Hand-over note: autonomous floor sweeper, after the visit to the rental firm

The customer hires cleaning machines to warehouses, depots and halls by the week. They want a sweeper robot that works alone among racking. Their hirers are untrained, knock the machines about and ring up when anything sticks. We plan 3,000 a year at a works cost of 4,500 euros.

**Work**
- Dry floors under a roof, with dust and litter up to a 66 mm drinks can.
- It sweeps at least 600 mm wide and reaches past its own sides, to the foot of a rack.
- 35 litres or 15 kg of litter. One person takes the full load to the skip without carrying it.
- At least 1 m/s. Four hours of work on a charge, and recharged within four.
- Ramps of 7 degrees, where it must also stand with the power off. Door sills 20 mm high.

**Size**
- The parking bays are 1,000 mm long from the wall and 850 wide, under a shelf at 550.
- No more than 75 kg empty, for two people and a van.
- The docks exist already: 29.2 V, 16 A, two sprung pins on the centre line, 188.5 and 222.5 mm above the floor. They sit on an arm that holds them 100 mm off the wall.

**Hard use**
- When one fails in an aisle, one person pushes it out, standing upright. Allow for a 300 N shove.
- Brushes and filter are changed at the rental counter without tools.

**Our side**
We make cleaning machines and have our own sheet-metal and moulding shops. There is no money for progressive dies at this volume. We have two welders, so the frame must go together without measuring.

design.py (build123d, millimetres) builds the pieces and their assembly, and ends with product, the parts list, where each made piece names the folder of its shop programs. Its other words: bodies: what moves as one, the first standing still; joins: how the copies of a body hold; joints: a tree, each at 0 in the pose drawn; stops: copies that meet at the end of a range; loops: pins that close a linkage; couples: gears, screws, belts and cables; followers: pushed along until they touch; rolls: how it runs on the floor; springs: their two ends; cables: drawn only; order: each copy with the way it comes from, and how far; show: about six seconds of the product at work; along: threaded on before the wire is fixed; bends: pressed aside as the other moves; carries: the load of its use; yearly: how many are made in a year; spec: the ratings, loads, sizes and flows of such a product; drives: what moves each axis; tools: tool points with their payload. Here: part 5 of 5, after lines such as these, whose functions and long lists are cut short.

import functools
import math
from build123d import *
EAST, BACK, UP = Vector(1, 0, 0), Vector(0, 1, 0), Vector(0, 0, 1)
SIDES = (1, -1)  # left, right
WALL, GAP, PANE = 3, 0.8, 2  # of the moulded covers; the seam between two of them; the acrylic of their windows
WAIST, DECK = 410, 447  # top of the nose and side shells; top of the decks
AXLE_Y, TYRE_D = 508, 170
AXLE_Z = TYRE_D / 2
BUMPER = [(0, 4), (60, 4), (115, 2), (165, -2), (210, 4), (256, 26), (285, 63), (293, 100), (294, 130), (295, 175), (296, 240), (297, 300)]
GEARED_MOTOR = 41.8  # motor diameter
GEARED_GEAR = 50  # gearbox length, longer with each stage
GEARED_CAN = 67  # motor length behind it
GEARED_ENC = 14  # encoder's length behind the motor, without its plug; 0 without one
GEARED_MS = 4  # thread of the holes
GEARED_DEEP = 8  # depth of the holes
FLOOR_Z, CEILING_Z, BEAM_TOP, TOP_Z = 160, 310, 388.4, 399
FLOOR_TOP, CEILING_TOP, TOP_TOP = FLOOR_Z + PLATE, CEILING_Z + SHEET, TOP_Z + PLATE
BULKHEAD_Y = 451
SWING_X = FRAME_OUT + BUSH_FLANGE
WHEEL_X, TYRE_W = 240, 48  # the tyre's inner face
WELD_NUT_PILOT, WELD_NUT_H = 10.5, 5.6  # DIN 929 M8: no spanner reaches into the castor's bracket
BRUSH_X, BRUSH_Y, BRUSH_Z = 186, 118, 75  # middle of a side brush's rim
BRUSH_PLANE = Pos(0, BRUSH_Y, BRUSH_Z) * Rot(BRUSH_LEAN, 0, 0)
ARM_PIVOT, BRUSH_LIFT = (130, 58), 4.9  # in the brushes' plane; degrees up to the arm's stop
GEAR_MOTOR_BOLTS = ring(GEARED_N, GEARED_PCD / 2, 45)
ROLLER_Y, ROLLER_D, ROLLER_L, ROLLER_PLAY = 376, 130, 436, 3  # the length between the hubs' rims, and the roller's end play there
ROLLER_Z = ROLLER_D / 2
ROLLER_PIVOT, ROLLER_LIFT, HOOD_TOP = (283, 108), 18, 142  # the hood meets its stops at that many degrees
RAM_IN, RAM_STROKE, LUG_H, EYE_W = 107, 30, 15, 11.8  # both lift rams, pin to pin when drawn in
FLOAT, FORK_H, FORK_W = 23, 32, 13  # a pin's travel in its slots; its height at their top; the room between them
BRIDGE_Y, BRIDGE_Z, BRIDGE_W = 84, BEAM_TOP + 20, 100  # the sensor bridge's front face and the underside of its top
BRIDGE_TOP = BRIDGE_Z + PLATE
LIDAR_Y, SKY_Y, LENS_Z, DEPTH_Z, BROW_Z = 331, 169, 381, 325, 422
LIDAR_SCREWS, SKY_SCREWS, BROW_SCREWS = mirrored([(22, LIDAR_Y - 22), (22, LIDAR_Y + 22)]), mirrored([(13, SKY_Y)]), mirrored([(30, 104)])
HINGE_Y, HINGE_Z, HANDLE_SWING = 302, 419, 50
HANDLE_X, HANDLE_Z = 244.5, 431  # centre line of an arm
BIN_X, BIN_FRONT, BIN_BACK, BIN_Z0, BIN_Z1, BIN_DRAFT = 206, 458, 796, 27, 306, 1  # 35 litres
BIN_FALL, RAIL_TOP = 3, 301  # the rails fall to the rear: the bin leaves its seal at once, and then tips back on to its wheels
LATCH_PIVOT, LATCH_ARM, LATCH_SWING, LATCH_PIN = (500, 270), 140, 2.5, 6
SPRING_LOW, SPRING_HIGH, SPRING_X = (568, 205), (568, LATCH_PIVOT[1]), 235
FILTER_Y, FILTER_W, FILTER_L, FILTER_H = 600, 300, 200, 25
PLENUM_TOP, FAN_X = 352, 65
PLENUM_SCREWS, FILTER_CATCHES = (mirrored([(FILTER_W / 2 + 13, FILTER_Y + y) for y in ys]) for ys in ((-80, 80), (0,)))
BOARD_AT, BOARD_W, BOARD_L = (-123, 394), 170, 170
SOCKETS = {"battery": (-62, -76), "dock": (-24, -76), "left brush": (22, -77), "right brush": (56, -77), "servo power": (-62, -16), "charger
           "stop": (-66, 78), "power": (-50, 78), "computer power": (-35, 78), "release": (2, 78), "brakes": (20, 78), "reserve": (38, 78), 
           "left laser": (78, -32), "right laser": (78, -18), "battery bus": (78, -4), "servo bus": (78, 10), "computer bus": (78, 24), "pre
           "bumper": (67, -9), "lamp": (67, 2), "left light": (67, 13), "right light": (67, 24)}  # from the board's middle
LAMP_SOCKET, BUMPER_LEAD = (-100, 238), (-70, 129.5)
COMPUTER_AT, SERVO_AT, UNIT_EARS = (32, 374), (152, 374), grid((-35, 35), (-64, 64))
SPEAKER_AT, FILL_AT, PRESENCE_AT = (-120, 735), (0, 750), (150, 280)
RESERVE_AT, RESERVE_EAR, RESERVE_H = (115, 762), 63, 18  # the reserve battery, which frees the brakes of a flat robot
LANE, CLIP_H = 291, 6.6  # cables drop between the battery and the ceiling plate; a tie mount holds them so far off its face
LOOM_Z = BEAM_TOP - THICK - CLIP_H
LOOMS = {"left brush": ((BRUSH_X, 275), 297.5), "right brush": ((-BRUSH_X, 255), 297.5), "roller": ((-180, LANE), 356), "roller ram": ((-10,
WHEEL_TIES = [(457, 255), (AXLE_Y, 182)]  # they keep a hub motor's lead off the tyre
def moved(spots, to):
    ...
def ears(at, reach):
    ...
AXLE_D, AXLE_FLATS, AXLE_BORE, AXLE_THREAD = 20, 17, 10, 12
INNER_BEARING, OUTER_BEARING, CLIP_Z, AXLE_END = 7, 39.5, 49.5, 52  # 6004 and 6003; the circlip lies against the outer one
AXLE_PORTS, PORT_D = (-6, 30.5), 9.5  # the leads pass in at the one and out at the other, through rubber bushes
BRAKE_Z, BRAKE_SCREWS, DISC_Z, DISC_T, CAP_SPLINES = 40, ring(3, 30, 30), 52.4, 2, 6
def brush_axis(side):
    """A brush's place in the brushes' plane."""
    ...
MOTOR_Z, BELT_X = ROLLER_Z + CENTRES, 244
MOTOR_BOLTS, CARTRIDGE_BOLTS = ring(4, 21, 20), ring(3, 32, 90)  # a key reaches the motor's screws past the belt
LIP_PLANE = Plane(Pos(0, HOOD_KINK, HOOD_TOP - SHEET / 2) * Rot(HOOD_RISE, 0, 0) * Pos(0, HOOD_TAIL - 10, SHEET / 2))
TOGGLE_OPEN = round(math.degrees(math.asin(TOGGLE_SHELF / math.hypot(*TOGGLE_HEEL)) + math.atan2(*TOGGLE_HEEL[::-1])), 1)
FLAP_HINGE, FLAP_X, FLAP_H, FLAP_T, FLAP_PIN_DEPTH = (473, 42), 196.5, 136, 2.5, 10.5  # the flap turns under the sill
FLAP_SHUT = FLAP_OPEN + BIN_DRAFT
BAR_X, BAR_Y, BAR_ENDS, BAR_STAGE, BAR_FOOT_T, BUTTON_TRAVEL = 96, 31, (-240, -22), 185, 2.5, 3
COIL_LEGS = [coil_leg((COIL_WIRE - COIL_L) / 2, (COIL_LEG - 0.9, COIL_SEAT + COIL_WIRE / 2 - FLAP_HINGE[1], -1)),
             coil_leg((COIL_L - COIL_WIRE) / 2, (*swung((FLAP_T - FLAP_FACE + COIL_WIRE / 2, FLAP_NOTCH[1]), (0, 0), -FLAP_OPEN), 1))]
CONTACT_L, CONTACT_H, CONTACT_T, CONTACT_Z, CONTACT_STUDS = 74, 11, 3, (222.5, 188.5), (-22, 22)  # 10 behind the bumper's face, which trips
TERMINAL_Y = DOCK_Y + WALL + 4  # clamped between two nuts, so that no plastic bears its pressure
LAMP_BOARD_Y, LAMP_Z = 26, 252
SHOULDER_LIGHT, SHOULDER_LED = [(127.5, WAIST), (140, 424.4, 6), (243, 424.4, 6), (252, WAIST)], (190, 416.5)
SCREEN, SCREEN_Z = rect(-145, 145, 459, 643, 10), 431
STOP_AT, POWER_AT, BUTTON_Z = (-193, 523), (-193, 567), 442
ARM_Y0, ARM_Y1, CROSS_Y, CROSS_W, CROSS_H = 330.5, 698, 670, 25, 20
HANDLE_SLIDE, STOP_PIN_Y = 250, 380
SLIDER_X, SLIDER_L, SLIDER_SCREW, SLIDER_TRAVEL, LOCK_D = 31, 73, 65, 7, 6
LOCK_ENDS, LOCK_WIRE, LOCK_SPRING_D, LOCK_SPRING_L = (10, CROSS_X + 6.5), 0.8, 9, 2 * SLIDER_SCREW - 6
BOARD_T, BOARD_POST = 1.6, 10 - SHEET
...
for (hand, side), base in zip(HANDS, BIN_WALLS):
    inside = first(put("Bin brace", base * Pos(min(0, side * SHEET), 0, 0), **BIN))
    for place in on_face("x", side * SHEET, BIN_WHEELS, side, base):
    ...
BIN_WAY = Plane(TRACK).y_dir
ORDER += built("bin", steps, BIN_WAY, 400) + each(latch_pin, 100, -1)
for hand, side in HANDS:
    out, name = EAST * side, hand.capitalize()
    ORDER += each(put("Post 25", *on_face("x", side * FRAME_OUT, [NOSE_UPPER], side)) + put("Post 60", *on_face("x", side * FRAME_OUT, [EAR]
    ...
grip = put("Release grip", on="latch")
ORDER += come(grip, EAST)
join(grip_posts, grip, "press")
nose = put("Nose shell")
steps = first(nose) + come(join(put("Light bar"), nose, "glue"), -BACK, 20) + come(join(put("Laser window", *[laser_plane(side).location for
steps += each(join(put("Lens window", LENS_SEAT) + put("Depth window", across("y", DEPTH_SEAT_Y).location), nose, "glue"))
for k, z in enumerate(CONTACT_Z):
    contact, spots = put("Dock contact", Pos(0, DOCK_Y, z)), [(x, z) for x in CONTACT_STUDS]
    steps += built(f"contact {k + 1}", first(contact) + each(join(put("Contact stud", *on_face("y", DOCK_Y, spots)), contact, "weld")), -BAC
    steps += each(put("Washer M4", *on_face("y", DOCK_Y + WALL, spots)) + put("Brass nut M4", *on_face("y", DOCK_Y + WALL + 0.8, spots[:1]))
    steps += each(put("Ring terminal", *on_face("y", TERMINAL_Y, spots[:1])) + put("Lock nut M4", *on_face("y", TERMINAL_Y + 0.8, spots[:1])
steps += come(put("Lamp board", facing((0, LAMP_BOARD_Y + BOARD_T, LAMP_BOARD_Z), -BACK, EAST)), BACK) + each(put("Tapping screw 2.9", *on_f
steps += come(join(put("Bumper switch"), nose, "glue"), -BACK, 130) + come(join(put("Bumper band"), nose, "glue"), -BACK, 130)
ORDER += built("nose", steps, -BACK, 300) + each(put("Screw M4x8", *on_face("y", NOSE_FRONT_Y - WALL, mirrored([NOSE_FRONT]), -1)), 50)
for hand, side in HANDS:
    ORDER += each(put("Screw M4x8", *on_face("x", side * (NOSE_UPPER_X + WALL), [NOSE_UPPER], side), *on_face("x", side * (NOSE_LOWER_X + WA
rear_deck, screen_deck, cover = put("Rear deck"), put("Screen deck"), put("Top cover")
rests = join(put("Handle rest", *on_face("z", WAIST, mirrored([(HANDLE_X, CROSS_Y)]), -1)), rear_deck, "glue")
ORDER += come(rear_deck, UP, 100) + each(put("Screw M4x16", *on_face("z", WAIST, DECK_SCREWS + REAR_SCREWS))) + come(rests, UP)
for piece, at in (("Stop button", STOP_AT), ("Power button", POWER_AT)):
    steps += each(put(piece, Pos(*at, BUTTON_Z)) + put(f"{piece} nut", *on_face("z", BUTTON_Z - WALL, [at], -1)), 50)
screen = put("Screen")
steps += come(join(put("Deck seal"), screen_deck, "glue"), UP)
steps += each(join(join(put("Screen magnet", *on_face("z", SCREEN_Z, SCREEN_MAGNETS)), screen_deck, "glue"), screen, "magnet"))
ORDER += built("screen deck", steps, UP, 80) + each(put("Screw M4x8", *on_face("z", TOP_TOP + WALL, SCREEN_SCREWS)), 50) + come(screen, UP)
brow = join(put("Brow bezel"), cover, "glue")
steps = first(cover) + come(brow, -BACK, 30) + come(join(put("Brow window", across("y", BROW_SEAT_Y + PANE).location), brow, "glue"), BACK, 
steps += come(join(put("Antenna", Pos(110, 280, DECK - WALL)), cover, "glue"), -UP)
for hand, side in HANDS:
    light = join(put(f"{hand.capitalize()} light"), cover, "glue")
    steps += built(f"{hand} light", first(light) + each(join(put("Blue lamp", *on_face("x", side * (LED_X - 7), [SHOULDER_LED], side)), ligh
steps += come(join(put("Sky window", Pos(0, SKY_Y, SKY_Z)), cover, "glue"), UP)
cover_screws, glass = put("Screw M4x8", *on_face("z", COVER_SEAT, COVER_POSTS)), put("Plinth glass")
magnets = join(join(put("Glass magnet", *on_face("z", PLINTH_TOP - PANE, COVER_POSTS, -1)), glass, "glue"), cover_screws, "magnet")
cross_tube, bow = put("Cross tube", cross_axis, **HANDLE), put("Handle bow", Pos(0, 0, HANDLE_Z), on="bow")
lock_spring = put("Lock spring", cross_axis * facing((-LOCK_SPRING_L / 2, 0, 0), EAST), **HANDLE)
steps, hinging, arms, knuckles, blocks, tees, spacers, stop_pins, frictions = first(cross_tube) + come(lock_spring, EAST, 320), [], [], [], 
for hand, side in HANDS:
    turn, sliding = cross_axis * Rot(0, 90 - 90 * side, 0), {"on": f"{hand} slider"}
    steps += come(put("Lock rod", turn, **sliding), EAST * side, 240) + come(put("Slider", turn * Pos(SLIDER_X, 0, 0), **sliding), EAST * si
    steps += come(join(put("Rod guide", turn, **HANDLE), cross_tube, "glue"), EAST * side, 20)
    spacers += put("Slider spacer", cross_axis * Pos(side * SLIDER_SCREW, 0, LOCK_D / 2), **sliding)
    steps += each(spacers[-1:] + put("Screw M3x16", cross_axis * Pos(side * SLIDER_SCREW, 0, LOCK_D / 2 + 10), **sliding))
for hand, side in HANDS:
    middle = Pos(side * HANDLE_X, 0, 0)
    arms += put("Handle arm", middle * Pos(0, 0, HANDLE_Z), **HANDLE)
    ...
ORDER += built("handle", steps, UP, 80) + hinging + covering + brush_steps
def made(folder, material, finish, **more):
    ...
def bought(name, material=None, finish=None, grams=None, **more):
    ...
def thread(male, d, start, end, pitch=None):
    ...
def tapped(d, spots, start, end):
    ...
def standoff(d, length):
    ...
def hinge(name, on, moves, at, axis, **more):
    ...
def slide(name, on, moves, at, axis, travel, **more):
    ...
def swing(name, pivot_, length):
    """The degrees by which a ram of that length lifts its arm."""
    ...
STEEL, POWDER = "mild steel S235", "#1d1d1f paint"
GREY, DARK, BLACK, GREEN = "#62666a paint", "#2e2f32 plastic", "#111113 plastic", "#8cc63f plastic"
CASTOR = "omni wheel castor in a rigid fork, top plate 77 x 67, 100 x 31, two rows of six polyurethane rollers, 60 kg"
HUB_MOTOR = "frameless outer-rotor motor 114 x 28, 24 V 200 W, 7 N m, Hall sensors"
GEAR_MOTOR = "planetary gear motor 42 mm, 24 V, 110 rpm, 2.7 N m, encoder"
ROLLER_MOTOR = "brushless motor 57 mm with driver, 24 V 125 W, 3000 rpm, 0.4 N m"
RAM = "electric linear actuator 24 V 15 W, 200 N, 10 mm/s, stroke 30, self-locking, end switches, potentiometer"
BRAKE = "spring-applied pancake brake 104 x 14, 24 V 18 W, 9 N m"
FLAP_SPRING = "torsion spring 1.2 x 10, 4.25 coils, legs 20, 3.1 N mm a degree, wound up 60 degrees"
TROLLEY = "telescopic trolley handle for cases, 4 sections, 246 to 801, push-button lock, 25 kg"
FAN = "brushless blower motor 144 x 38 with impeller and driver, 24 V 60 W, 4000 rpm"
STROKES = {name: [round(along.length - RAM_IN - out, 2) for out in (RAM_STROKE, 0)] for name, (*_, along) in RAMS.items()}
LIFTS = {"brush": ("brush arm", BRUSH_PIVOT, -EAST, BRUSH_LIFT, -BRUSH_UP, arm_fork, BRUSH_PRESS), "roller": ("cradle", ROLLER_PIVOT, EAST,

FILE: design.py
def cable(d, *corners, finish="black rubber", bend=4.5):
    """A cable through corners (x, y, z) or (x, y, z, body), bent round each at a radius of so many diameters."""
    spots, bodies = [Vector(c[:3]) for c in corners], [c[3] if len(c) > 3 else "frame" for c in corners]
    legs = [b - a for a, b in zip(spots, spots[1:])]
    turns = [0, *[math.tan(math.radians(a.get_angle(b)) / 2) for a, b in zip(legs, legs[1:])], 0]
    through = [(bodies[0], spots[0], legs[0])]
    for k in range(1, len(legs)):
        radius = min(bend * d, *[0.97 * legs[n].length / (turns[n] + turns[n + 1]) for n in (k - 1, k)])
        through += [(bodies[k], spots[k] + leg.normalized() * (way * radius * turns[k]), leg) for leg, way in ((legs[k - 1], -1), (legs[k], 1))]
    through.append((bodies[-1], spots[-1], legs[-1]))
    return {"d": d, "finish": finish, "through": [[body, [round(v, 1) for v in at], [round(v, 3) for v in way.normalized()]] for body, at, way in through]}


def socket(name, rise, shift=0):
    """Out of a socket of the drive board, and straight up."""
    (x, y), = moved([SOCKETS[name]], BOARD_AT)
    return (x + shift, y, CEILING_TOP + BOARD_POST + BOARD_T), (x + shift, y, rise)


def port(unit, k, side, run, row=0):
    """Out of a socket at the front (side -1) or rear of the computer or the servo driver, and straight on."""
    return [(unit[0] + k * PORT, unit[1] + side * y, CEILING_TOP + PORT_ROWS[row]) for y in (50, 56 + run)]


def point_of(name, at, body="frame"):
    return *(PLACE[name] * Pos(at)).position, body


def into(name, at, way, body="frame"):
    """The last straight, which ends at a point of a copy."""
    return point_of(name, Vector(at) + Vector(way), body), point_of(name, at, body)


def loom(name):
    """From a socket up to the hinge beam, and through the tie under it."""
    return *socket(name, LOOM_Z), (*LOOMS[name][0], LOOM_Z)


PLUG_AT = (0, -0.2 * GEARED_MOTOR, -GEARED_GEAR - GEARED_CAN - GEARED_ENC - 4.5)
HUB_CORES = [(2, -2.1, 1.1, "yellow"), (2, 0, 1.1, "green"), (2, 2.1, 1.1, "blue"), (2.5, -1.9, -1.3, "grey")]  # three phases of 1 mm2 in PTFE and the Hall sensors: diameter, place in the axle's bore
SHEATH_END = 27  # above the axle
# Rails, all from the 25.6 V 45 Ah battery through the drive board, 58 A at the peak:
#   wheels 25.6 V 30 A: fuse F1, relay K1; before K1 closes the controller charges the servo driver through a resistor, a switch and a resettable fuse of 0.2 A
#   tools 25.6 V 25 A at the peak: relay K3, then fuses of 15 A (roller), 5 A (fan) and 10 A (the four bridges)
#   logic 25.6 V 5 A: fuse F2 and the power button, or a fuse of 5 A and a diode from the dock, which so wakes a flat or switched-off robot;
#     for the light bar and the converters to 12 V (computer, screen, lidar), 5 V 3 A (sensors, encoders, blue lamps) and 3.3 V
#   charging 29.2 V 16 A: dock contacts, fuse F3, an ideal diode that keeps the contacts dead off the dock, and relay K2;
#     or 8 A from the socket behind the left flap, by a fuse of 10 A; the plug ties the socket's third pole to minus, which holds K1 and the precharge off
# The stop button has two channels, both fed by the power button. One feeds the coils of K1 and K3 and the precharge; the other feeds the brakes and the servo driver's enable. The controller reads both, and the rails behind both relays.
# Brakes (0.75 A each, on without current): by "brakes" to the servo driver's terminals, and on in the hub motors' leads.
#   For pushing, the release button switches them in, opens K1 and takes the enable away. The controller reads it; the stop button, the power button or the controller still applies them.
#   With the main battery flat, a voltage monitor switches the power button over from it to the reserve battery (25.6 V 0.6 Ah); joined by a mere diode, the two would run down together.
#   The monitor also cuts the button's branch to the logic rail, so that only the brakes draw on the reserve;
#   the controller's contact in their branch rests closed. The reserve is charged from the main battery, through a diode and a resistor.
# Hub motors (10 A, 26 A at the peak, in the phases), their Hall sensors and encoders: servo driver, by the leads through the axles; its orders come over CAN, and it draws 30 A at the most.
# Roller motor (6.5 A, 13.5 A at the peak) and fan (2.5 A): their own drivers, by "roller" and "fan" (supply, speed, tacho).
# Brush motors (3.6 A peak, with encoders) and lift rams (0.6 A, self-locking, with potentiometers): two DRV8874 and two DRV8871 bridges, by "... brush" and "... ram".
#   The controller lets a ram out until the brush's speed shows its load, and so follows the wear.
# Bumper (an analogue input, which tells a touch from a broken lead), bin sensors, line lasers, light bar and blue lamps: the controller, by the sockets of their names.
# Cameras, brow sensor, lidar, screen, speaker and antenna: the computer's sockets.
CABLES = [
    *[cable(5, *socket("battery", 368, shift), (1.8 * shift - 106, 254, 368), (1.8 * shift - 106, 254, 340), finish=colour) for shift, colour in ((3.6, "red rubber"), (-3.6, "black rubber"))],
    cable(4, *socket("battery bus", 361), (-36, 370, 361), (-36, 290, 361), (-70, 254, 361), (-70, 254, 336)),
    cable(8, *socket("servo power", 386), (-135, 456, 386), (170, 474, 386), *port(SERVO_AT, 1, 1, 44)[::-1], finish="red rubber"),
    cable(4, *socket("servo bus", 362), (0, 450, 362), (152, 450, 362), *port(SERVO_AT, 0, 1, 20)[::-1]),

    cable(3.5, *socket("brakes", 368), (-60, 484, 368), (188, 490, 368), *port(SERVO_AT, 2, 1, 60)[::-1], finish="yellow rubber"),
    cable(3.5, *socket("computer bus", 350), (-30, 444, 350), (14, 444, 350), *port(COMPUTER_AT, -1, 1, 14)[::-1]),
    cable(4.5, *socket("computer power", 356), (-130, 460, 356), (-4, 458, 356), *port(COMPUTER_AT, -2, 1, 28)[::-1], finish="red rubber"),
    cable(5, *socket("fan", 375), (-140, 500, 375), *into(fan[0], (-76, 25, 23), (-100, 0, 0))),
    cable(4, *socket("stop", 362), (*STOP_AT, 362), (*STOP_AT, BUTTON_Z - 42), finish="yellow rubber"),
    cable(4, *socket("power", 368), (*POWER_AT, 368), (*POWER_AT, BUTTON_Z - 30)),
    cable(4.5, *socket("release", 366), (-118, LANE, 366), (-118, LANE, 292), (-100, 372, 292), (120, 372, 292), *into("Release button-1", (0, 0, -30), (0, 0, -50))),
    cable(5, *socket("charger", 360), (-206, LANE, 360), (-206, LANE, 285), (-170, 390, 285), *into("Charging socket-1", (0, 0, -18), (0, 0, -70)), finish="red rubber"),
    cable(3, *socket("fill", 365), (-70, 470, 365), (-40, 700, 365), (*FILL_AT, 365), (*FILL_AT, CEILING_TOP + 12)),
    cable(3.5, *socket("reserve", 358), (-75, 715, 358), (75, 750, 358), (75, 750, CEILING_TOP + RESERVE_H), finish="red rubber"),
    cable(3, *socket("presence", 346), (-84, LANE, 346), (-84, LANE, 272), (-84, 405, 272), (PRESENCE_AT[0], 410, PRESENCE_AT[1]), (PRESENCE_AT[0], BULKHEAD_Y - 12, PRESENCE_AT[1])),
    cable(6.5, *loom("roller"), (-180, LANE, 255), (-130, 385, 240), (-30, 385, 225), *into(roller_motor[0], (0, 0, SWING_X - 113), (0, 0, -50), "cradle")),
    cable(4, *loom("roller ram"), (-10, LANE, 275), (12, 305, 250), *into("Ram case-1", (18, 0, 36), (42, 0, 0), "roller ram case")),
    cable(4, *socket("brush ram", 354), (-30, 280, 354), (135, 230, 345), (145, 92, 345), *into("Ram case-2", (18, 0, 36), (32, 0, 0), "brush ram case")),
    cable(3.5, *socket("lamp", 376), (-90, 280, 376), (LAMP_SOCKET[0], 95, 345), *[(LAMP_SOCKET[0], y, LAMP_SOCKET[1]) for y in (72, LAMP_BOARD_Y + BOARD_T)]),
    cable(3, *socket("bumper", 371), (-84, 280, 371), (-84, 95, 345), (-84, 72, 235), (BUMPER_LEAD[0], 40, 190), (BUMPER_LEAD[0], 40, BUMPER_LEAD[1]), (BUMPER_LEAD[0], BUMPER[0][1] + 2, BUMPER_LEAD[1])),
    *[cable(4, *socket("dock", 360, shift), (shift - 135, 280, 360), (shift - 66, 97, 352), (shift - 62, 68, z), (CONTACT_STUDS[0] - 6, 50, z), (CONTACT_STUDS[0] - 6, TERMINAL_Y + 1, z), finish=colour)
      for shift, z, colour in zip((3.6, -3.6), CONTACT_Z, ("red rubber", "black rubber"))],
    cable(4, *port(COMPUTER_AT, -2, -1, 42, 1), (0, 276, 397), (0, LIDAR_Y, 397), (0, LIDAR_Y, BRIDGE_TOP)),
    cable(4, *port(COMPUTER_AT, -1, -1, 50, 1), (14, 235, 388), (0, SKY_Y, 388), (0, SKY_Y, BRIDGE_TOP)),
    cable(4, *port(COMPUTER_AT, 0, -1, 50, 1), (32, 235, 378), (20, 150, 392), (0, 104, 392), (0, 104, BRIDGE_TOP)),
    cable(4, *port(COMPUTER_AT, 1, -1, 50, 1), (45, 235, 368), (0, 135, LENS_Z), (0, BRIDGE_Y, LENS_Z)),
    cable(4, *port(COMPUTER_AT, 2, -1, 50, 1), (60, 235, 352), (0, 135, 352), (0, 102, 352), (0, 102, DEPTH_Z), (0, BRIDGE_Y, DEPTH_Z)),
    cable(5, *port(COMPUTER_AT, 0, 1, 33), (32, 463, 412), (0, 600, 412), (0, 600, SCREEN_Z)),
    cable(3, *port(COMPUTER_AT, 1, 1, 36), (50, 466, 380), (-110, 500, 364), (*SPEAKER_AT, 364), (*SPEAKER_AT, CEILING_TOP + 22)),
    cable(2.5, *[(*LIP_PLANE.from_local_coords((0, 0, rise)), "cradle") for rise in (8, 35)], (60, 420, 250), *[(PRESENCE_AT[0] - 17, y, PRESENCE_AT[1]) for y in (425, BULKHEAD_Y - 4.2)],
          finish="yellow rubber"),  # leads the roller's static charge to the frame
    cable(2, *port(COMPUTER_AT, 2, 1, 11), (68, 441, 425), (110, 310, 425), (110, 310, DECK - WALL - 1)),
]
for k, (hand, side) in enumerate(HANDS, 1):
    x, axle, (entry, way_out) = side * (WHEEL_X + AXLE_PORTS[0]), f"Axle-{k}", AXLE_PORTS
    run, eye = 48 if side > 0 else 57, into(f"Side camera-{k}", (0, 0, 0), (0, 0, -26))
    y = SERVO_AT[1] + 56 + run
    CABLES += [
        cable(7.5, *port(SERVO_AT, -k, 1, run), (134 + 55 * side, y, 352), (x, y, 352), *[(x, WHEEL_TIES[0][0], z) for z in (290, 232)], (x, AXLE_Y, 210), (x, AXLE_Y, AXLE_Z + SHEATH_END)),
        *[cable(d, *[point_of(axle, (u, *at)) for at in ((SHEATH_END, entry + v), (v, entry + v), (v, way_out - v), (26.5, way_out - v))], finish=f"{colour} rubber", bend=3.2) for d, u, v, colour in HUB_CORES],
        cable(2, *[point_of(axle, (0, *at)) for at in ((SHEATH_END, entry - 2.7), (-2.7, entry - 2.7), (-2.7, way_out + 2.7), (25.3, way_out + 2.7), (25.3, BRAKE_Z + 2))], finish="red rubber", bend=3.2),
        cable(2.5, *[point_of(axle, (1.9, *at)) for at in ((SHEATH_END, entry - 1.3), (-1.3, entry - 1.3), (-1.3, AXLE_END))], finish="white rubber", bend=3.2),
        cable(5, *loom(f"{hand} brush"), (side * BRUSH_X, 160, 345), *into(f"Brush motor-{k}", PLUG_AT, (0, 0, -45), "brush arm")),
        cable(3, *socket(f"{hand} laser", 377), (side * 165, 255, 377), (side * 165, 97, 345), *into(f"Line laser-{k}", (0, 0, 56), (0, 0, 55))),
        cable(2.5, *socket(f"{hand} light", 378), (side * 190, 262, 378), (side * 195, SHOULDER_LED[0], 378), *into(f"Blue lamp-{k}", (0, 0, -4), (0, 0, -30))),
        cable(4, *port(COMPUTER_AT, 2 * side, 1, 36, 1), (COMPUTER_AT[0] + 90 * side, *eye[0][1:3]), *eye),
    ]

product = {
    "name": "Autonomous floor sweeper",
    "yearly": 3000,
    "pieces": {
        "Floor plate": made("floor_plate", STEEL, POWDER),
        "Floor rib": made("floor_rib", STEEL, POWDER),
        "Side plate": made("side_plate", STEEL, POWDER),
        "Wheel leg": made("wheel_leg", STEEL, POWDER),
        "Castor bracket": made("castor_bracket", STEEL, POWDER),
        "Litter plough": made("litter_plough", STEEL, POWDER),
        "Battery wall": made("battery_wall", STEEL, POWDER),
        "Ceiling plate": made("ceiling_plate", STEEL, POWDER),
        "Bulkhead": made("bulkhead", STEEL, POWDER),
        "Hinge beam": made("hinge_beam", STEEL, POWDER),
        "Top plate": made("top_plate", STEEL, POWDER),
        "Ram lug": made("ram_lug", STEEL, POWDER),
        "Slotted lug": made("slotted_lug", STEEL, POWDER),
        "Battery strap": made("battery_strap", STEEL, POWDER),
        "Roller hood": made("roller_hood", STEEL, POWDER),
        "Ramp bar": made("ramp_bar", STEEL, POWDER),
        "Drive cheek": made("drive_cheek", STEEL, POWDER),
        "Open cheek": made("open_cheek", STEEL, POWDER),
        "Brush arm": made("brush_arm", STEEL, POWDER),
        "Left carrier": made("left_carrier", STEEL, POWDER),
        "Right carrier": made("right_carrier", STEEL, POWDER),
        "Latch arm": made("latch_arm", STEEL, "zinc steel"),
        "Bin catch": made("bin_catch", STEEL, "zinc steel"),
        "Bin brace": made("bin_brace", STEEL, "zinc steel"),
        "Clamp strip": made("clamp_strip", STEEL, "zinc steel"),
        "Filter catch": made("filter_catch", STEEL, "zinc steel"),
        "Camera bracket": made("camera_bracket", STEEL, "zinc steel"),
        "Sensor bridge": made("sensor_bridge", "aluminium 5052-H32", "aluminium"),
        "Rod guide": made("rod_guide", "aluminium 5052-H32", "aluminium"),
        "Nose shell": made("nose_shell", "PC-ABS", GREY),
        "Left shell": made("left_shell", "PC-ABS", GREY),
        "Right shell": made("right_shell", "PC-ABS", GREY),
        "Left door": made("left_door", "PC-ABS", GREY),
        "Left flap": made("left_flap", "PC-ABS", GREY),
        "Right door": made("right_door", "PC-ABS", GREY),
        "Top cover": made("top_cover", "PC-ABS", GREY),
        "Screen deck": made("screen_deck", "PC-ABS", GREY),
        "Rear deck": made("rear_deck", "PC-ABS", GREY),
        "Left flank": made("left_flank", "PC-ABS", GREY),
        "Right flank": made("right_flank", "PC-ABS", GREY),
        "Brow bezel": made("brow_bezel", "PC-ABS", DARK),
        "Belt cover": made("belt_cover", "PC-ABS", DARK),
        "Left pod": made("left_pod", "PC-ABS", BLACK),
        "Right pod": made("right_pod", "PC-ABS", BLACK),
        "Plenum": made("plenum", "PC-ABS", BLACK),
        "Brush housing": made("brush_housing", "PC-ABS", BLACK),
        "Bin tub": made("bin_tub", "PP", DARK),
        "Bin flap": made("bin_flap", "PP", DARK),
        "Brush disc": made("brush_disc", "PA6-GF30", BLACK),
        "End plate": made("end_plate", "PA6-GF30", BLACK),
        "Drive hub": made("drive_hub", "PA6-GF30", BLACK),
        "Idler hub": made("idler_hub", "PBT-GF30", BLACK),
        "Handle tee": made("handle_tee", "PA6-GF30", DARK),
        "Pull tab": made("pull_tab", "PA6-GF30", GREEN),
        "Toggle": made("toggle", "PA6-GF30", GREEN),
        "Release grip": made("release_grip", "PA6-GF30", GREEN),
        "Slider": made("slider", "PA6-GF30", GREEN),
        "Light bar": made("light_bar", "PC", "#f4f8ff plastic"),
        "Left light": made("left_light", "PC", "#b4ecff plastic"),
        "Right light": made("right_light", "PC", "#b4ecff plastic"),
        "Laser window": made("laser_window", "acrylic", "#08080a plastic"),
        "Lens window": made("lens_window", "acrylic", "#1c2026 plastic"),
        "Depth window": made("depth_window", "acrylic", "#1c2026 plastic"),
        "Brow window": made("brow_window", "acrylic", "clear"),
        "Pod window": made("pod_window", "acrylic", "#1c2026 plastic"),
        "Plinth glass": made("plinth_glass", "acrylic", "#08080a plastic"),
        "Sky window": made("sky_window", "acrylic", "#08080a plastic"),
        "Bumper band": made("bumper_band", "rubber EPDM", "#2c2c2e rubber"),
        "Tyre": made("tyre", "rubber NR", "#2a2a2e rubber"),
        "Hood flap": made("hood_flap", "rubber NBR", "black rubber"),
        "Hood lip": made("hood_lip", "rubber NBR", "black rubber"),
        "Ramp apron": made("ramp_apron", "rubber NBR", "black rubber"),
        "Side skirt": made("side_skirt", "rubber NBR", "black rubber"),
        "Bin gasket": made("bin_gasket", "foam", "black foam"),
        "Mouth gasket": made("mouth_gasket", "foam", "black foam"),
        "Filter seal": made("filter_seal", "foam", "black foam"),
        "Deck seal": made("deck_seal", "foam", "black foam"),
        "Wheel rim": made("wheel_rim", "aluminium A380", "aluminium"),
        "Wheel cap": made("wheel_cap", "aluminium A380", "#c9cacc paint"),
        "Hinge block": made("hinge_block", "aluminium A380", "#414246 paint"),
        "Knuckle": made("knuckle", "aluminium A380", "#414246 paint"),
        "Handle arm": made("handle_arm", "aluminium 6063-T6", "#45474b anodised aluminium"),
        "Cross tube": made("cross_tube", "aluminium 6063-T6", "#45474b anodised aluminium"),
        "Bin stiffener": made("bin_stiffener", "aluminium 6063-T6", "#45474b anodised aluminium"),
        "Handle bow": made("handle_bow", "aluminium 6063-T6", "#303034 anodised aluminium"),
        "Brush hub": made("brush_hub", "aluminium 6061-T6", "aluminium"),
        "Bearing cartridge": made("bearing_cartridge", "aluminium 6061-T6", "aluminium"),
        "Axle": made("axle", "steel C45", "blackened steel"),
        "Roller shaft": made("roller_shaft", "stainless steel 303", "stainless steel"),
        "Lock rod": made("lock_rod", "stainless steel 303", "stainless steel"),
        "Bin rail": made("bin_rail", "acetal (POM)", "white plastic"),
        "Dock contact": made("dock_contact", "brass C260", "nickel"),
        "Drive board": made("drive_board", "FR4", "green"),
        "Lamp board": made("lamp_board", "FR4", "green"),
        "Lock spring": made("lock_spring", "spring steel", "steel"),
        "Latch spring": bought("extension spring 1 x 8, 50 free, 0.8 N/mm, with eyes", "spring steel", "steel", 6),
        "Castor fork": bought(CASTOR, "zinc steel", "zinc steel", 255),
        "Castor wheel": bought(CASTOR, "aluminium and steel", "aluminium", 270),
        "Castor roller": bought(CASTOR, "rubber", "grey", 6),
        "Bin wheel": bought("plain-bore wheel 75 x 20, hub 24, bore 8, 40 kg", "PP", BLACK, 48),
        "Left flap spring": bought(f"right-hand {FLAP_SPRING}", "spring steel", "steel", 1.4, flexible=True),
        "Right flap spring": bought(f"left-hand {FLAP_SPRING}", "spring steel", "steel", 1.4, flexible=True),
        "Bar tube": bought(TROLLEY, "aluminium and PA6", DARK, 290),
        "Bar second tube": bought(TROLLEY, "aluminium", "#45474b anodised aluminium", 55),
        "Bar third tube": bought(TROLLEY, "aluminium", "#45474b anodised aluminium", 48),
        "Bar grip": bought(TROLLEY, "aluminium and PA6", DARK, 200),
        "Bar button": bought(TROLLEY, "PA6", DARK, 5),
        "Stator": bought(HUB_MOTOR, "steel and copper", "copper", 1150),
        "Magnet ring": bought(HUB_MOTOR, "steel and neodymium", "steel", 330),
        "Brake field": bought(BRAKE, "steel and copper", "blackened steel", 560, threads=tapped(3, BRAKE_SCREWS, BRAKE_Z, BRAKE_Z + 7)),
        "Brake disc": bought(BRAKE, "steel and friction lining", "steel", 46),
        "Wheel seal": bought("shaft seal 25 x 37 x 7", "rubber NBR", "black rubber", 6),
        "Wheel encoder": bought("magnetic encoder board 16 mm, 4096 counts, 5 V", "FR4", "green", 2),
        "Encoder magnet": bought("encoder magnet 6 x 2.5, N35H, diametrically magnetised", "neodymium", "nickel", 0.5),
        "Door magnet": bought("MAGNET 6x3"),
        "Screen magnet": bought("MAGNET 10x3"),
        "Brush gearbox": bought(GEAR_MOTOR, "steel and zinc", "steel", 350, threads=tapped(GEARED_MS, GEAR_MOTOR_BOLTS, 0, -GEARED_DEEP)),
        "Brush motor": bought(GEAR_MOTOR, "zinc steel", "grey zinc steel", 352),
        "Brush gearbox shaft": bought(GEAR_MOTOR, "steel C45", "steel", 11.8),
        "Bristle ring": bought("side brush bristle ring, 64 tufts of 0.6 mm nylon, 370 across", "nylon bristles", "black plastic", 285, flexible=True),
        "Roller brush": bought("roller brush 130 x 433, nylon tufts on a 36 mm PP core with lugged collars", "nylon bristles", "black plastic", 620, flexible=True),
        "Ram case": bought(RAM, "aluminium and steel", "aluminium", 190),
        "Ram rod": bought(RAM, "stainless steel", "stainless steel", 40),
        "Roller motor": bought(ROLLER_MOTOR, "steel and aluminium", "black paint", 1160, threads=tapped(4, MOTOR_BOLTS, SWING_X, SWING_X - 8)),
        "Roller motor shaft": bought(ROLLER_MOTOR, "steel", "steel", 33),
        "Roller pulley": bought("timing pulley HTD 3M, 60 teeth, 9 mm belt, bore 12", "aluminium", "aluminium", 88, threads=[thread(False, 4, (6, 0, BELT_X - 9.6), (11, 0, BELT_X - 9.6))]),
        "Motor pulley": bought("timing pulley HTD 3M, 20 teeth, 9 mm belt, bore 8", "aluminium", "aluminium", 12, threads=[thread(False, 4, (4, 0, BELT_X - 9.6), (10, 0, BELT_X - 9.6))]),
        "Belt": bought("timing belt HTD 3M, 9 wide, endless, 384 long, 128 teeth", "rubber", "black rubber", 9, flexible=True),
        "Filter": bought("pleated panel filter 300 x 200 x 25", "polyester", "white", 320),
        "Fan case": bought(FAN, "PBT", BLACK, 430),
        "Fan wheel": bought(FAN, "PBT", BLACK, 170),
        "Reserve battery": bought("lithium iron phosphate pack 25.6 V 0.6 Ah, 8 cells 14500, 1.5 A continuous, with protection and fuse", "cells in an ABS case", BLACK, 180),
        "Battery": bought("lithium iron phosphate battery 25.6 V 45 Ah with BMS protection, thermistor and fuse", "cells in a steel case", "#23303f paint", 10500),
        "Computer": bought("embedded vision computer 12 V 25 W with Wi-Fi, CAN and USB", "aluminium", "black paint", 620),
        "Servo driver": bought("two-channel hub servo driver 24 V, 2 x 15 A continuous, 2 x 30 A peak, supply current limit, CAN", "aluminium", "aluminium", 480),
        "Lidar": bought("lidar 360 degrees, 12 V 3 W", "PC", "#77748e plastic", 150, threads=tapped(3, moved(LIDAR_SCREWS, (0, -LIDAR_Y)), 0, 7)),
        "Sky camera": bought("mapping camera, USB 5 V", "aluminium", BLACK, 30, threads=tapped(3, ears((0, 0), 13), 0, 7)),
        "Colour camera": bought("colour camera, USB 5 V", "aluminium", BLACK, 30, threads=tapped(3, ears((0, 0), 13), 0, 7)),
        "Nose camera": bought("depth camera 54 x 25 x 40, USB 5 V", "aluminium", BLACK, 70, threads=tapped(3, ears((0, 0), 18), 0, 7)),
        "Side camera": bought("depth camera 52 x 18 x 27, USB 5 V", "aluminium", BLACK, 45, threads=tapped(3, ears((0, 0), 18), 0, 7)),
        "Brow sensor": bought("infrared docking and marker sensor, USB 5 V", "aluminium", BLACK, 80, threads=tapped(3, ears((0, 0), 30), 0, 7)),
        "Line laser": bought("line laser sensor, class 1, 5 V", "aluminium", BLACK, 40, threads=tapped(3, ears((0, 0), 11), 0, 7)),
        "Speaker": bought("speaker 50 mm, 4 ohm 5 W", "steel", BLACK, 70),
        "Bin sensor": bought("time-of-flight distance sensor 5 V", "ABS", BLACK, 6),
        "Antenna": bought("adhesive Wi-Fi antenna", "FR4", BLACK, 3),
        "Screen": bought("touch screen module 10.1 inch, 12 V 6 W, steel back", "glass and steel", "#050506 plastic", 720),
        "Stop button": bought("emergency stop button 22 mm, low 30 mm head, twist release, 2 NC", "PA6", "#d42020 plastic", 45, threads=[thread(True, 22, (0, 0, 0), (0, 0, -14), 1)]),
        "Stop button nut": bought("panel nut M22x1", "PA6", BLACK, 2, threads=[thread(False, 22, (0, 0, 0), (0, 0, 4), 1)]),
        "Power button": bought("latching push button 16 mm, 24 V 5 A", "stainless steel", "stainless steel", 15, threads=[thread(True, 16, (0, 0, 0), (0, 0, -12), 1)]),
        "Power button nut": bought("panel nut M16x1", "brass", "nickel", 3, threads=[thread(False, 16, (0, 0, 0), (0, 0, 3), 1)]),
        "Release button": bought("latching push button 16 mm, 24 V 5 A, 2 changeover contacts", "stainless steel", "stainless steel", 16, threads=[thread(True, 16, (0, 0, 0), (0, 0, -12), 1)]),
        "Charging socket": bought("keyed charging socket 16 mm, 3 poles (plus, minus, inhibit), 10 A", "brass", "nickel", 18, threads=[thread(True, 16, (0, 0, 0), (0, 0, -10), 1)]),
        "Blue lamp": bought("LED 5", finish="blue"),
        "Bumper switch": bought("safety edge switch 700 x 10 x 6, 15 N, with 8k2 end resistor", "rubber", "black rubber", 40),
        "Screw M3x8": bought("ISO7380 M3x8", finish="blackened steel"),
        "Screw M3x30": bought("ISO7380 M3x30", finish="blackened steel"),
        "Screw M4x8": bought("ISO7380 M4x8", finish="blackened steel"),
        "Screw M4x10": bought("ISO7380 M4x10", finish="blackened steel"),
        "Screw M4x12": bought("ISO7380 M4x12", finish="blackened steel"),
        "Screw M4x16": bought("ISO7380 M4x16", finish="blackened steel"),
        "Screw M4x20": bought("ISO7380 M4x20", finish="blackened steel"),
        "Screw M5x8": bought("ISO7380 M5x8", finish="blackened steel"),
        "Screw M5x12": bought("ISO7380 M5x12", finish="blackened steel"),
        "Screw M5x20": bought("ISO7380 M5x20", finish="blackened steel"),
        "Screw M8x16": bought("ISO7380 M8x16", finish="blackened steel"),
        "Locking screw M4x8": bought("button head screw ISO 7380 M4 x 8 with locking patch", "steel", "blackened steel", 1.1, threads=[thread(True, 4, (0, 0, 0), (0, 0, -8))]),
        "Locking screw M4x12": bought("button head screw ISO 7380 M4 x 12 with locking patch", "steel", "blackened steel", 1.4, threads=[thread(True, 4, (0, 0, 0), (0, 0, -12))]),
        "Keeper": bought("slotted shoulder screw DIN 923 M5 x 10 with locking patch", "steel", "blackened steel", 5.5, threads=[thread(True, 5, (0, 0, 0), (0, 0, -6))]),
        "Sunk screw": bought("ISO10642 M4x16"),
        "Screw M3x16": bought("ISO7045 M3x16"),
        "Tapping screw 2.9": bought("TAPPING 2.9x9.5"),
        "Tapping screw 3.5": bought("TAPPING 3.5x9.5"),
        "Pivot screw": bought("shoulder screw 8 x 6, M6, 12.9", "steel", "blackened steel", 10, threads=[thread(True, 6, (0, 0, 0), (0, 0, -11))]),
        "Latch screw": bought("shoulder screw 8 x 10, M6, 12.9", "steel", "blackened steel", 11, threads=[thread(True, 6, (0, 0, 0), (0, 0, -11))]),
        "Ram screw": bought("shoulder screw 8 x 12, M6, 12.9", "steel", "blackened steel", 12, threads=[thread(True, 6, (0, 0, 0), (0, 0, -11))]),
        "Fork screw": bought("shoulder screw 8 x 20, M6, 12.9", "steel", "blackened steel", 15, threads=[thread(True, 6, (0, 0, 0), (0, 0, -11))]),
        "Wheel screw": bought("shoulder screw 8 x 25, M6, 12.9", "steel", "blackened steel", 17, threads=[thread(True, 6, (0, 0, 0), (0, 0, -11))]),
        "Set screw": bought("ISO4026 M4x6"),
        "Thumb screw": bought("knurled thumb screw M6 x 12 with locking patch, head 24 x 5", "steel", "zinc steel", 20, threads=[thread(True, 6, (0, 0, 0), (0, 0, -12))]),
        "Nut M4": bought("ISO4032 M4"),
        "Brass nut M4": bought("brass nut ISO 4032 M4", "brass C260", "brass", 0.8, threads=[thread(False, 4, (0, 0, 0), (0, 0, 3.2))]),
        "Lock nut M4": bought("ISO10511 M4"),
        "Clinch nut M3": bought("CLINCH M3"),
        "Clinch nut M4": bought("CLINCH M4"),
        "Clinch nut M5": bought("CLINCH M5"),
        "Board post": bought("STANDOFF M3x10"),
        "Wave washer M4": bought("DIN137 M4"),
        "Bin washer": bought("large washer ISO7093 M4, 12 x 1", "steel", "zinc steel", 0.8),
        "Flange nut M5": bought("flange lock nut DIN 6926 M5", "steel", "zinc steel", 2, threads=[thread(False, 5, (0, 0, 0), (0, 0, 7.1))]),
        "Flange screw": bought("flanged button head screw ISO 7380-2 M4 x 12", "steel", "blackened steel", 1.7, threads=[thread(True, 4, (0, 0, 0), (0, 0, -12))]),
        "Friction washer": bought("self-adhesive cork-rubber friction washer 8.2 x 18 x 1.2", "rubber NBR", "black rubber", 0.2),
        "Hinge post": bought("binding post sleeve 8 x 34, M6, flat head 14", "stainless steel", "blackened steel", 12, threads=[thread(False, 6, (0, 0, -34), (0, 0, -19))]),
        "Hinge screw": bought("binding post screw M6 x 12 with locking patch, flat head 14", "stainless steel", "blackened steel", 4, threads=[thread(True, 6, (0, 0, 0), (0, 0, -12))]),
        "Key": bought("parallel key DIN6885 A 6 x 6 x 14", "steel C45", "steel", 3.6),
        "Circlip": bought("circlip DIN 471 17 x 1", "spring steel", "blackened steel", 0.9, flexible=True),
        "Lead bush": bought("rubber cable grommet, sleeve type, 7.5 x 9.5 x 4", "rubber NBR", "black rubber", 0.3),
        "Grommet": bought("rubber cable grommet, sleeve type, 12 x 18 x 6", "rubber NBR", "black rubber", 1),
        "Tie mount": bought("self-adhesive cable tie mount 12.5 x 12.5 with cable tie", "PA6", BLACK, 0.7),
        "Wide tie mount": bought("self-adhesive cable tie mount 12.5 x 12.5 with long cable tie", "PA6", BLACK, 0.8),
        "Glass magnet": bought("MAGNET 6x4"),
        "Lock nut M6": bought("ISO7040 M6"),
        "Weld nut M8": bought("hexagon weld nut DIN 929 M8, unplated", "steel", "steel", 5, threads=[thread(False, 8, (0, 0, -0.9), (0, 0, WELD_NUT_H), 1.25)]),
        "Axle nut": bought("all-metal flange lock nut DIN 6927 M12", "steel", "zinc steel", 23, threads=[thread(False, AXLE_THREAD, (0, 0, 0), (0, 0, 13.8), 1.75)]),
        "Washer M4": bought("ISO7089 M4"),
        "Washer M6": bought("ISO7089 M6"),
        "Large washer": bought("large washer 3.7 x 15 x 1", "steel", "zinc steel", 1.3),
        "Ring terminal": bought("ring terminal M4 for 2.5 mm2", "copper", "tin", 0.25),
        "Insert M4": bought("INSERT M4x8"),
        "Contact stud": bought("weld stud M4 x 16, brass", "brass C260", "brass", 1.7, threads=[thread(True, 4, (0, 0, 0), (0, 0, 16))]),
        "Post 20": standoff(4, 20),
        "Post 25": standoff(4, 25),
        "Post 30": standoff(4, 30),
        "Post 60": standoff(4, 60),
        "Post 70": standoff(4, 70),
        "Latch pin": bought("grooved pin ISO 8745 6 x 20", "steel", "steel", 4.4),
        "Grip post": bought("grooved pin ISO 8740 6 x 45", "steel", "steel", 10.0),
        "Locating pin": bought("grooved pin ISO 8745 4 x 8", "steel", "steel", 0.8),
        "Hub pin": bought("grooved pin ISO 8740 4 x 20", "steel", "steel", 2.0),
        "Drive pin": bought("grooved pin ISO 8745 3 x 12", "steel", "steel", 0.7),
        "Stop pin": bought("grooved pin ISO 8740 5 x 32", "steel", "steel", 4.9),
        "Frame pin": bought("grooved pin ISO 8745 5 x 10", "steel", "steel", 1.5),
        "Flap pin": bought("grooved pin ISO 8745 4 x 20", "steel", "steel", 2.0),
        "Pivot bush": bought("flanged plain bush 8 x 10 x 5, acetal", "acetal (POM)", "white plastic", 0.5),
        "Latch bush": bought("flanged plain bush 8 x 10 x 10, acetal", "acetal (POM)", "white plastic", 0.7),
        "Hinge bush": bought("plain bush 8 x 10 x 24, acetal", "acetal (POM)", "white plastic", 1),
        "Slider spacer": bought("spacer sleeve 3.2 x 6 x 10", "steel", "zinc steel", 1.5),
        "Handle rest": bought("FOOT 10x5"),
        "Bearing 6001 inner ring": bought("sealed ball bearing 6001-2RS", "bearing steel 100Cr6", "steel", 8),
        "Bearing 6001 outer ring": bought("sealed ball bearing 6001-2RS", "bearing steel 100Cr6", "steel", 14),
        "Bearing 6003 inner ring": bought("sealed ball bearing 6003-2RS", "bearing steel 100Cr6", "steel", 14),
        "Bearing 6003 outer ring": bought("sealed ball bearing 6003-2RS", "bearing steel 100Cr6", "steel", 25),
        "Bearing 6004 inner ring": bought("sealed ball bearing 6004-2RS", "bearing steel 100Cr6", "steel", 24),
        "Bearing 6004 outer ring": bought("sealed ball bearing 6004-2RS", "bearing steel 100Cr6", "steel", 45),
    },

    "bodies": BODIES,
    "joins": JOINS,
    "joints": [
        *[hinge(wheel, "frame", wheel, (side * WHEEL_X, AXLE_Y, AXLE_Z), EAST) for wheel, (_, _, side) in WHEELS.items()],
        hinge("castor wheel", "frame", "castor wheel", castor_axle.position, EAST),
        *[hinge(f"{name} lift", "frame", body, (0, *at), axis, range=[swing(name, at, RAM_IN + RAM_STROKE), top]) for name, (body, at, axis, top, *_) in LIFTS.items()],
        *[hinge(f"{hand} brush", "brush arm", f"{hand} brush", (side * BRUSH_X, BRUSH_Y, BRUSH_Z), Plane(BRUSH_PLANE * brush_axis(side)).z_dir * -side) for hand, side in HANDS],
        hinge("roller", "cradle", "roller", (0, ROLLER_Y, ROLLER_Z), EAST),
        hinge("roller motor", "cradle", "roller motor", (0, ROLLER_Y, MOTOR_Z), EAST),
        *[hinge(f"{name} ram pivot", "frame", f"{name} ram case", top, EAST, range=[-15, 15]) for name, (_, top, _, _) in RAMS.items()],
        *[slide(f"{name} ram", f"{name} ram case", f"{name} ram rod", top, -along.normalized(), STROKES[name]) for name, (_, top, _, along) in RAMS.items()],
        *[slide(f"{name} float", body, f"{name} pin", RAMS[name][2], way, [0, FLOAT], type="turn-slide", about=list(EAST), after={f"{name} ram": -press})
          for name, (body, _, _, _, way, _, press) in LIFTS.items()],
        *[hinge(name, "cradle", name, PLACE[toggle].position, -BACK, range=[0, TOGGLE_OPEN], holds_by=[toggle, washer]) for name, (toggle, washer, _) in TOGGLES.items()],
        *[hinge(f"{hand} filter catch", "frame", f"{hand} filter catch", (*at, CEILING_Z), UP, holds_by=[button, ceiling[0]]) for (hand, _), at, button in zip(HANDS, FILTER_CATCHES, filter_catches)],
        hinge("fan", "frame", "fan", (FAN_X, FILTER_Y, PLENUM_TOP), UP),
        hinge("bin latch", "frame", "latch", (SWING_X, *LATCH_PIVOT), EAST, range=[0, LATCH_SWING]),
        slide("bin", "frame", "bin", (0, BIN_FRONT, RAIL_TOP), BIN_WAY, [0, 360], comes_out=True, after={"bin latch": LATCH_SWING}),
        hinge("bin flap", "bin", "bin flap", (0, *FLAP_HINGE), EAST, range=[-5, FLAP_SHUT]),
        slide("bar button", "bar grip", "bar button", bar.position, -Plane(bar).z_dir, [0, BUTTON_TRAVEL], holds_by=trolley[4] + trolley[3]),
        *[slide(body, BAR_BODIES[k], body, bar.position, Plane(bar).z_dir, [0, BAR_STAGE], after={"bin latch": LATCH_SWING, "bin": 200, "bar button": BUTTON_TRAVEL}, holds_by=[trolley[k + 1][0], trolley[k][0]])
          for k, body in enumerate(BAR_BODIES[1:])],
        *[hinge(f"bin wheel {k}", "bin", f"bin wheel {k}", place.position, Plane(place).z_dir) for k, place in enumerate(BIN_AXLES, 1)],
        hinge("handle", "frame", "handle", (0, HINGE_Y, HINGE_Z), EAST, range=[0, HANDLE_SWING], holds_by=[frictions[0], blocks[0]]),
        *[slide(f"{hand} slider", "handle", f"{hand} slider", (side * SLIDER_SCREW, CROSS_Y, HANDLE_Z), EAST * -side, [0, SLIDER_TRAVEL]) for hand, side in HANDS],
        slide("handle slide", "handle", "bow", (HANDLE_X, CROSS_Y, HANDLE_Z), BACK, [0, HANDLE_SLIDE], after={f"{hand} slider": SLIDER_TRAVEL for hand, _ in HANDS}, holds_by=["Lock rod-1", bow[0]]),
    ],
    "loops": [{"between": [f"{name} ram rod", f"{name} pin"], "at": list(low), "axis": list(EAST)} for name, (_, _, low, _) in RAMS.items()],
    "followers": [{"joint": "bin flap", "between": [flap[0], bulkhead[0]], "toward": 1},
                  *[{"joint": f"{name} float.slide", "between": [BODIES[f"{name} pin"][0], lugs[0]], "toward": -1} for name, (*_, lugs, _) in LIFTS.items()]],  # arm and cradle hang on their pins by their weight
    "couples": [{"follows": "roller motor", "drive": "roller", "between": [motor_pulley[0], roller_pulley[0]], "belt": belt[0]}],
    "stops": [
        *[{"joint": f"{name} float.slide", "at": at, "between": [BODIES[f"{name} pin"][0], lugs[0]]} for name, (*_, lugs, _) in LIFTS.items() for at in (0, FLOAT)],
        {"joint": "brush lift", "at": BRUSH_LIFT, "between": [brush_arm[0], floor[0]]},
        {"joint": "roller lift", "at": ROLLER_LIFT, "between": [hood[0], plates[0]]},
        {"joint": "bin flap", "at": FLAP_SHUT, "between": [flap[0], tub[0]]},
        *[{"joint": "bin latch", "at": at, "between": [latch_pin[0], plates[0]]} for at in (0, LATCH_SWING)],
        *[{"joint": name, "at": at, "between": [toggle, stop]} for name, (toggle, _, keeper) in TOGGLES.items() for at, stop in ((0, keeper), (TOGGLE_OPEN, end_plate[0]))],
        {"joint": "bin", "at": 0, "between": [tub[0], bulkhead[0]]},
        {"joint": "handle", "at": 0, "between": [arms[0], rests[0]]},
        {"joint": "handle", "at": HANDLE_SWING, "between": [knuckles[0], blocks[0]]},
        *[{"joint": "handle slide", "at": at, "between": [stop_pins[0], arms[0]]} for at in (0, HANDLE_SLIDE)],
        *[{"joint": f"{hand} slider", "at": at, "between": [spacer, cross_tube[0]]} for (hand, _), spacer in zip(HANDS, spacers) for at in (0, SLIDER_TRAVEL)],
    ],
    "springs": [
        {"copy": latch_spring[0], "from": ["frame", [SPRING_X, *SPRING_LOW]], "to": ["latch", [SPRING_X, *SPRING_HIGH]]},
        {"copy": lock_spring[0], "from": ["right slider", [-LOCK_SPRING_L / 2, CROSS_Y, HANDLE_Z]], "to": ["left slider", [LOCK_SPRING_L / 2, CROSS_Y, HANDLE_Z]]},
        *[{"copy": name, **{end: [body, list(PLACE[name].position + Vector(-side * tip.X, tip.Y, tip.Z))] for end, body, (_, tip) in zip(("from", "to"), ("bin", "bin flap"), COIL_LEGS)}}
          for name, side in zip(flap_springs, SIDES)],
    ],
    "bends": [[roller[0], cheeks[1]], ["Hood lip-1", bulkhead[0]], ["Hood lip-1", "Mouth gasket-1"]],
    "drives": [
        *[{"joint": wheel, "by": motor, "rated": 7, "peak": 18, "speed": 810, "brake": True} for wheel, (motor, _, _) in WHEELS.items()],
        *[{"joint": f"{hand} brush", "by": motor, "rated": 2.7, "peak": 3.4, "speed": 660} for (hand, _), motor in zip(HANDS, brush_drives)],
        {"joint": "roller", "by": roller_motor + motor_shaft, "rated": 1.1, "peak": 2.5, "speed": 6000},
        *[{"joint": f"{name} ram", "by": parts, "rated": 200, "peak": 300, "speed": 10} for name, (parts, *_) in RAMS.items()],
        {"joint": "fan", "by": fan, "rated": 0.11, "peak": 0.2, "speed": 24000},
    ],
    "rolls": {"along": [0, -1, 0], "wheels": [*[[wheel, tyre] for wheel, (_, tyre, _) in WHEELS.items()], ["castor wheel", *castor_rollers]]},
    "tools": [{"on": tub[0], "at": [0, (BIN_FRONT + BIN_BACK) / 2, 150], "payload_kg": 15}],
    "carries": [{"on": tub, "newtons": 150}],
    "cables": CABLES,
    "order": ORDER,
    "show": [
        {"move": {**{f"{name} ram": int(travel) for name, (_, travel) in STROKES.items()}, "roll": -150}, "seconds": 1},
        {"move": {"brush ram": 0, "roller ram": 0, "left brush": 180, "right brush": 180, "roller": 360, "fan": 720}, "light": True, "seconds": 0.8},
        {"move": {"roll": 450, "left brush": 1260, "right brush": 1260, "roller": 3240, "fan": 5040}, "seconds": 2.4, "steady": True},
        {"move": {"handle": HANDLE_SWING, "left slider": SLIDER_TRAVEL, "right slider": SLIDER_TRAVEL, "bin latch": LATCH_SWING}, "seconds": 0.9},
        {"move": {"handle slide": HANDLE_SLIDE, "bin": 200, "bar button": BUTTON_TRAVEL}, "seconds": 0.9},
        {"move": dict.fromkeys(BAR_BODIES[1:], BAR_STAGE), "seconds": 0.6},
    ],
    "spec": {"size": [742, 905, 490], "grams": 65000, "volts": 25.6, "watts": 232, "run_hours": 4},  # the size is over the bristles; the body is 600 x 840
}
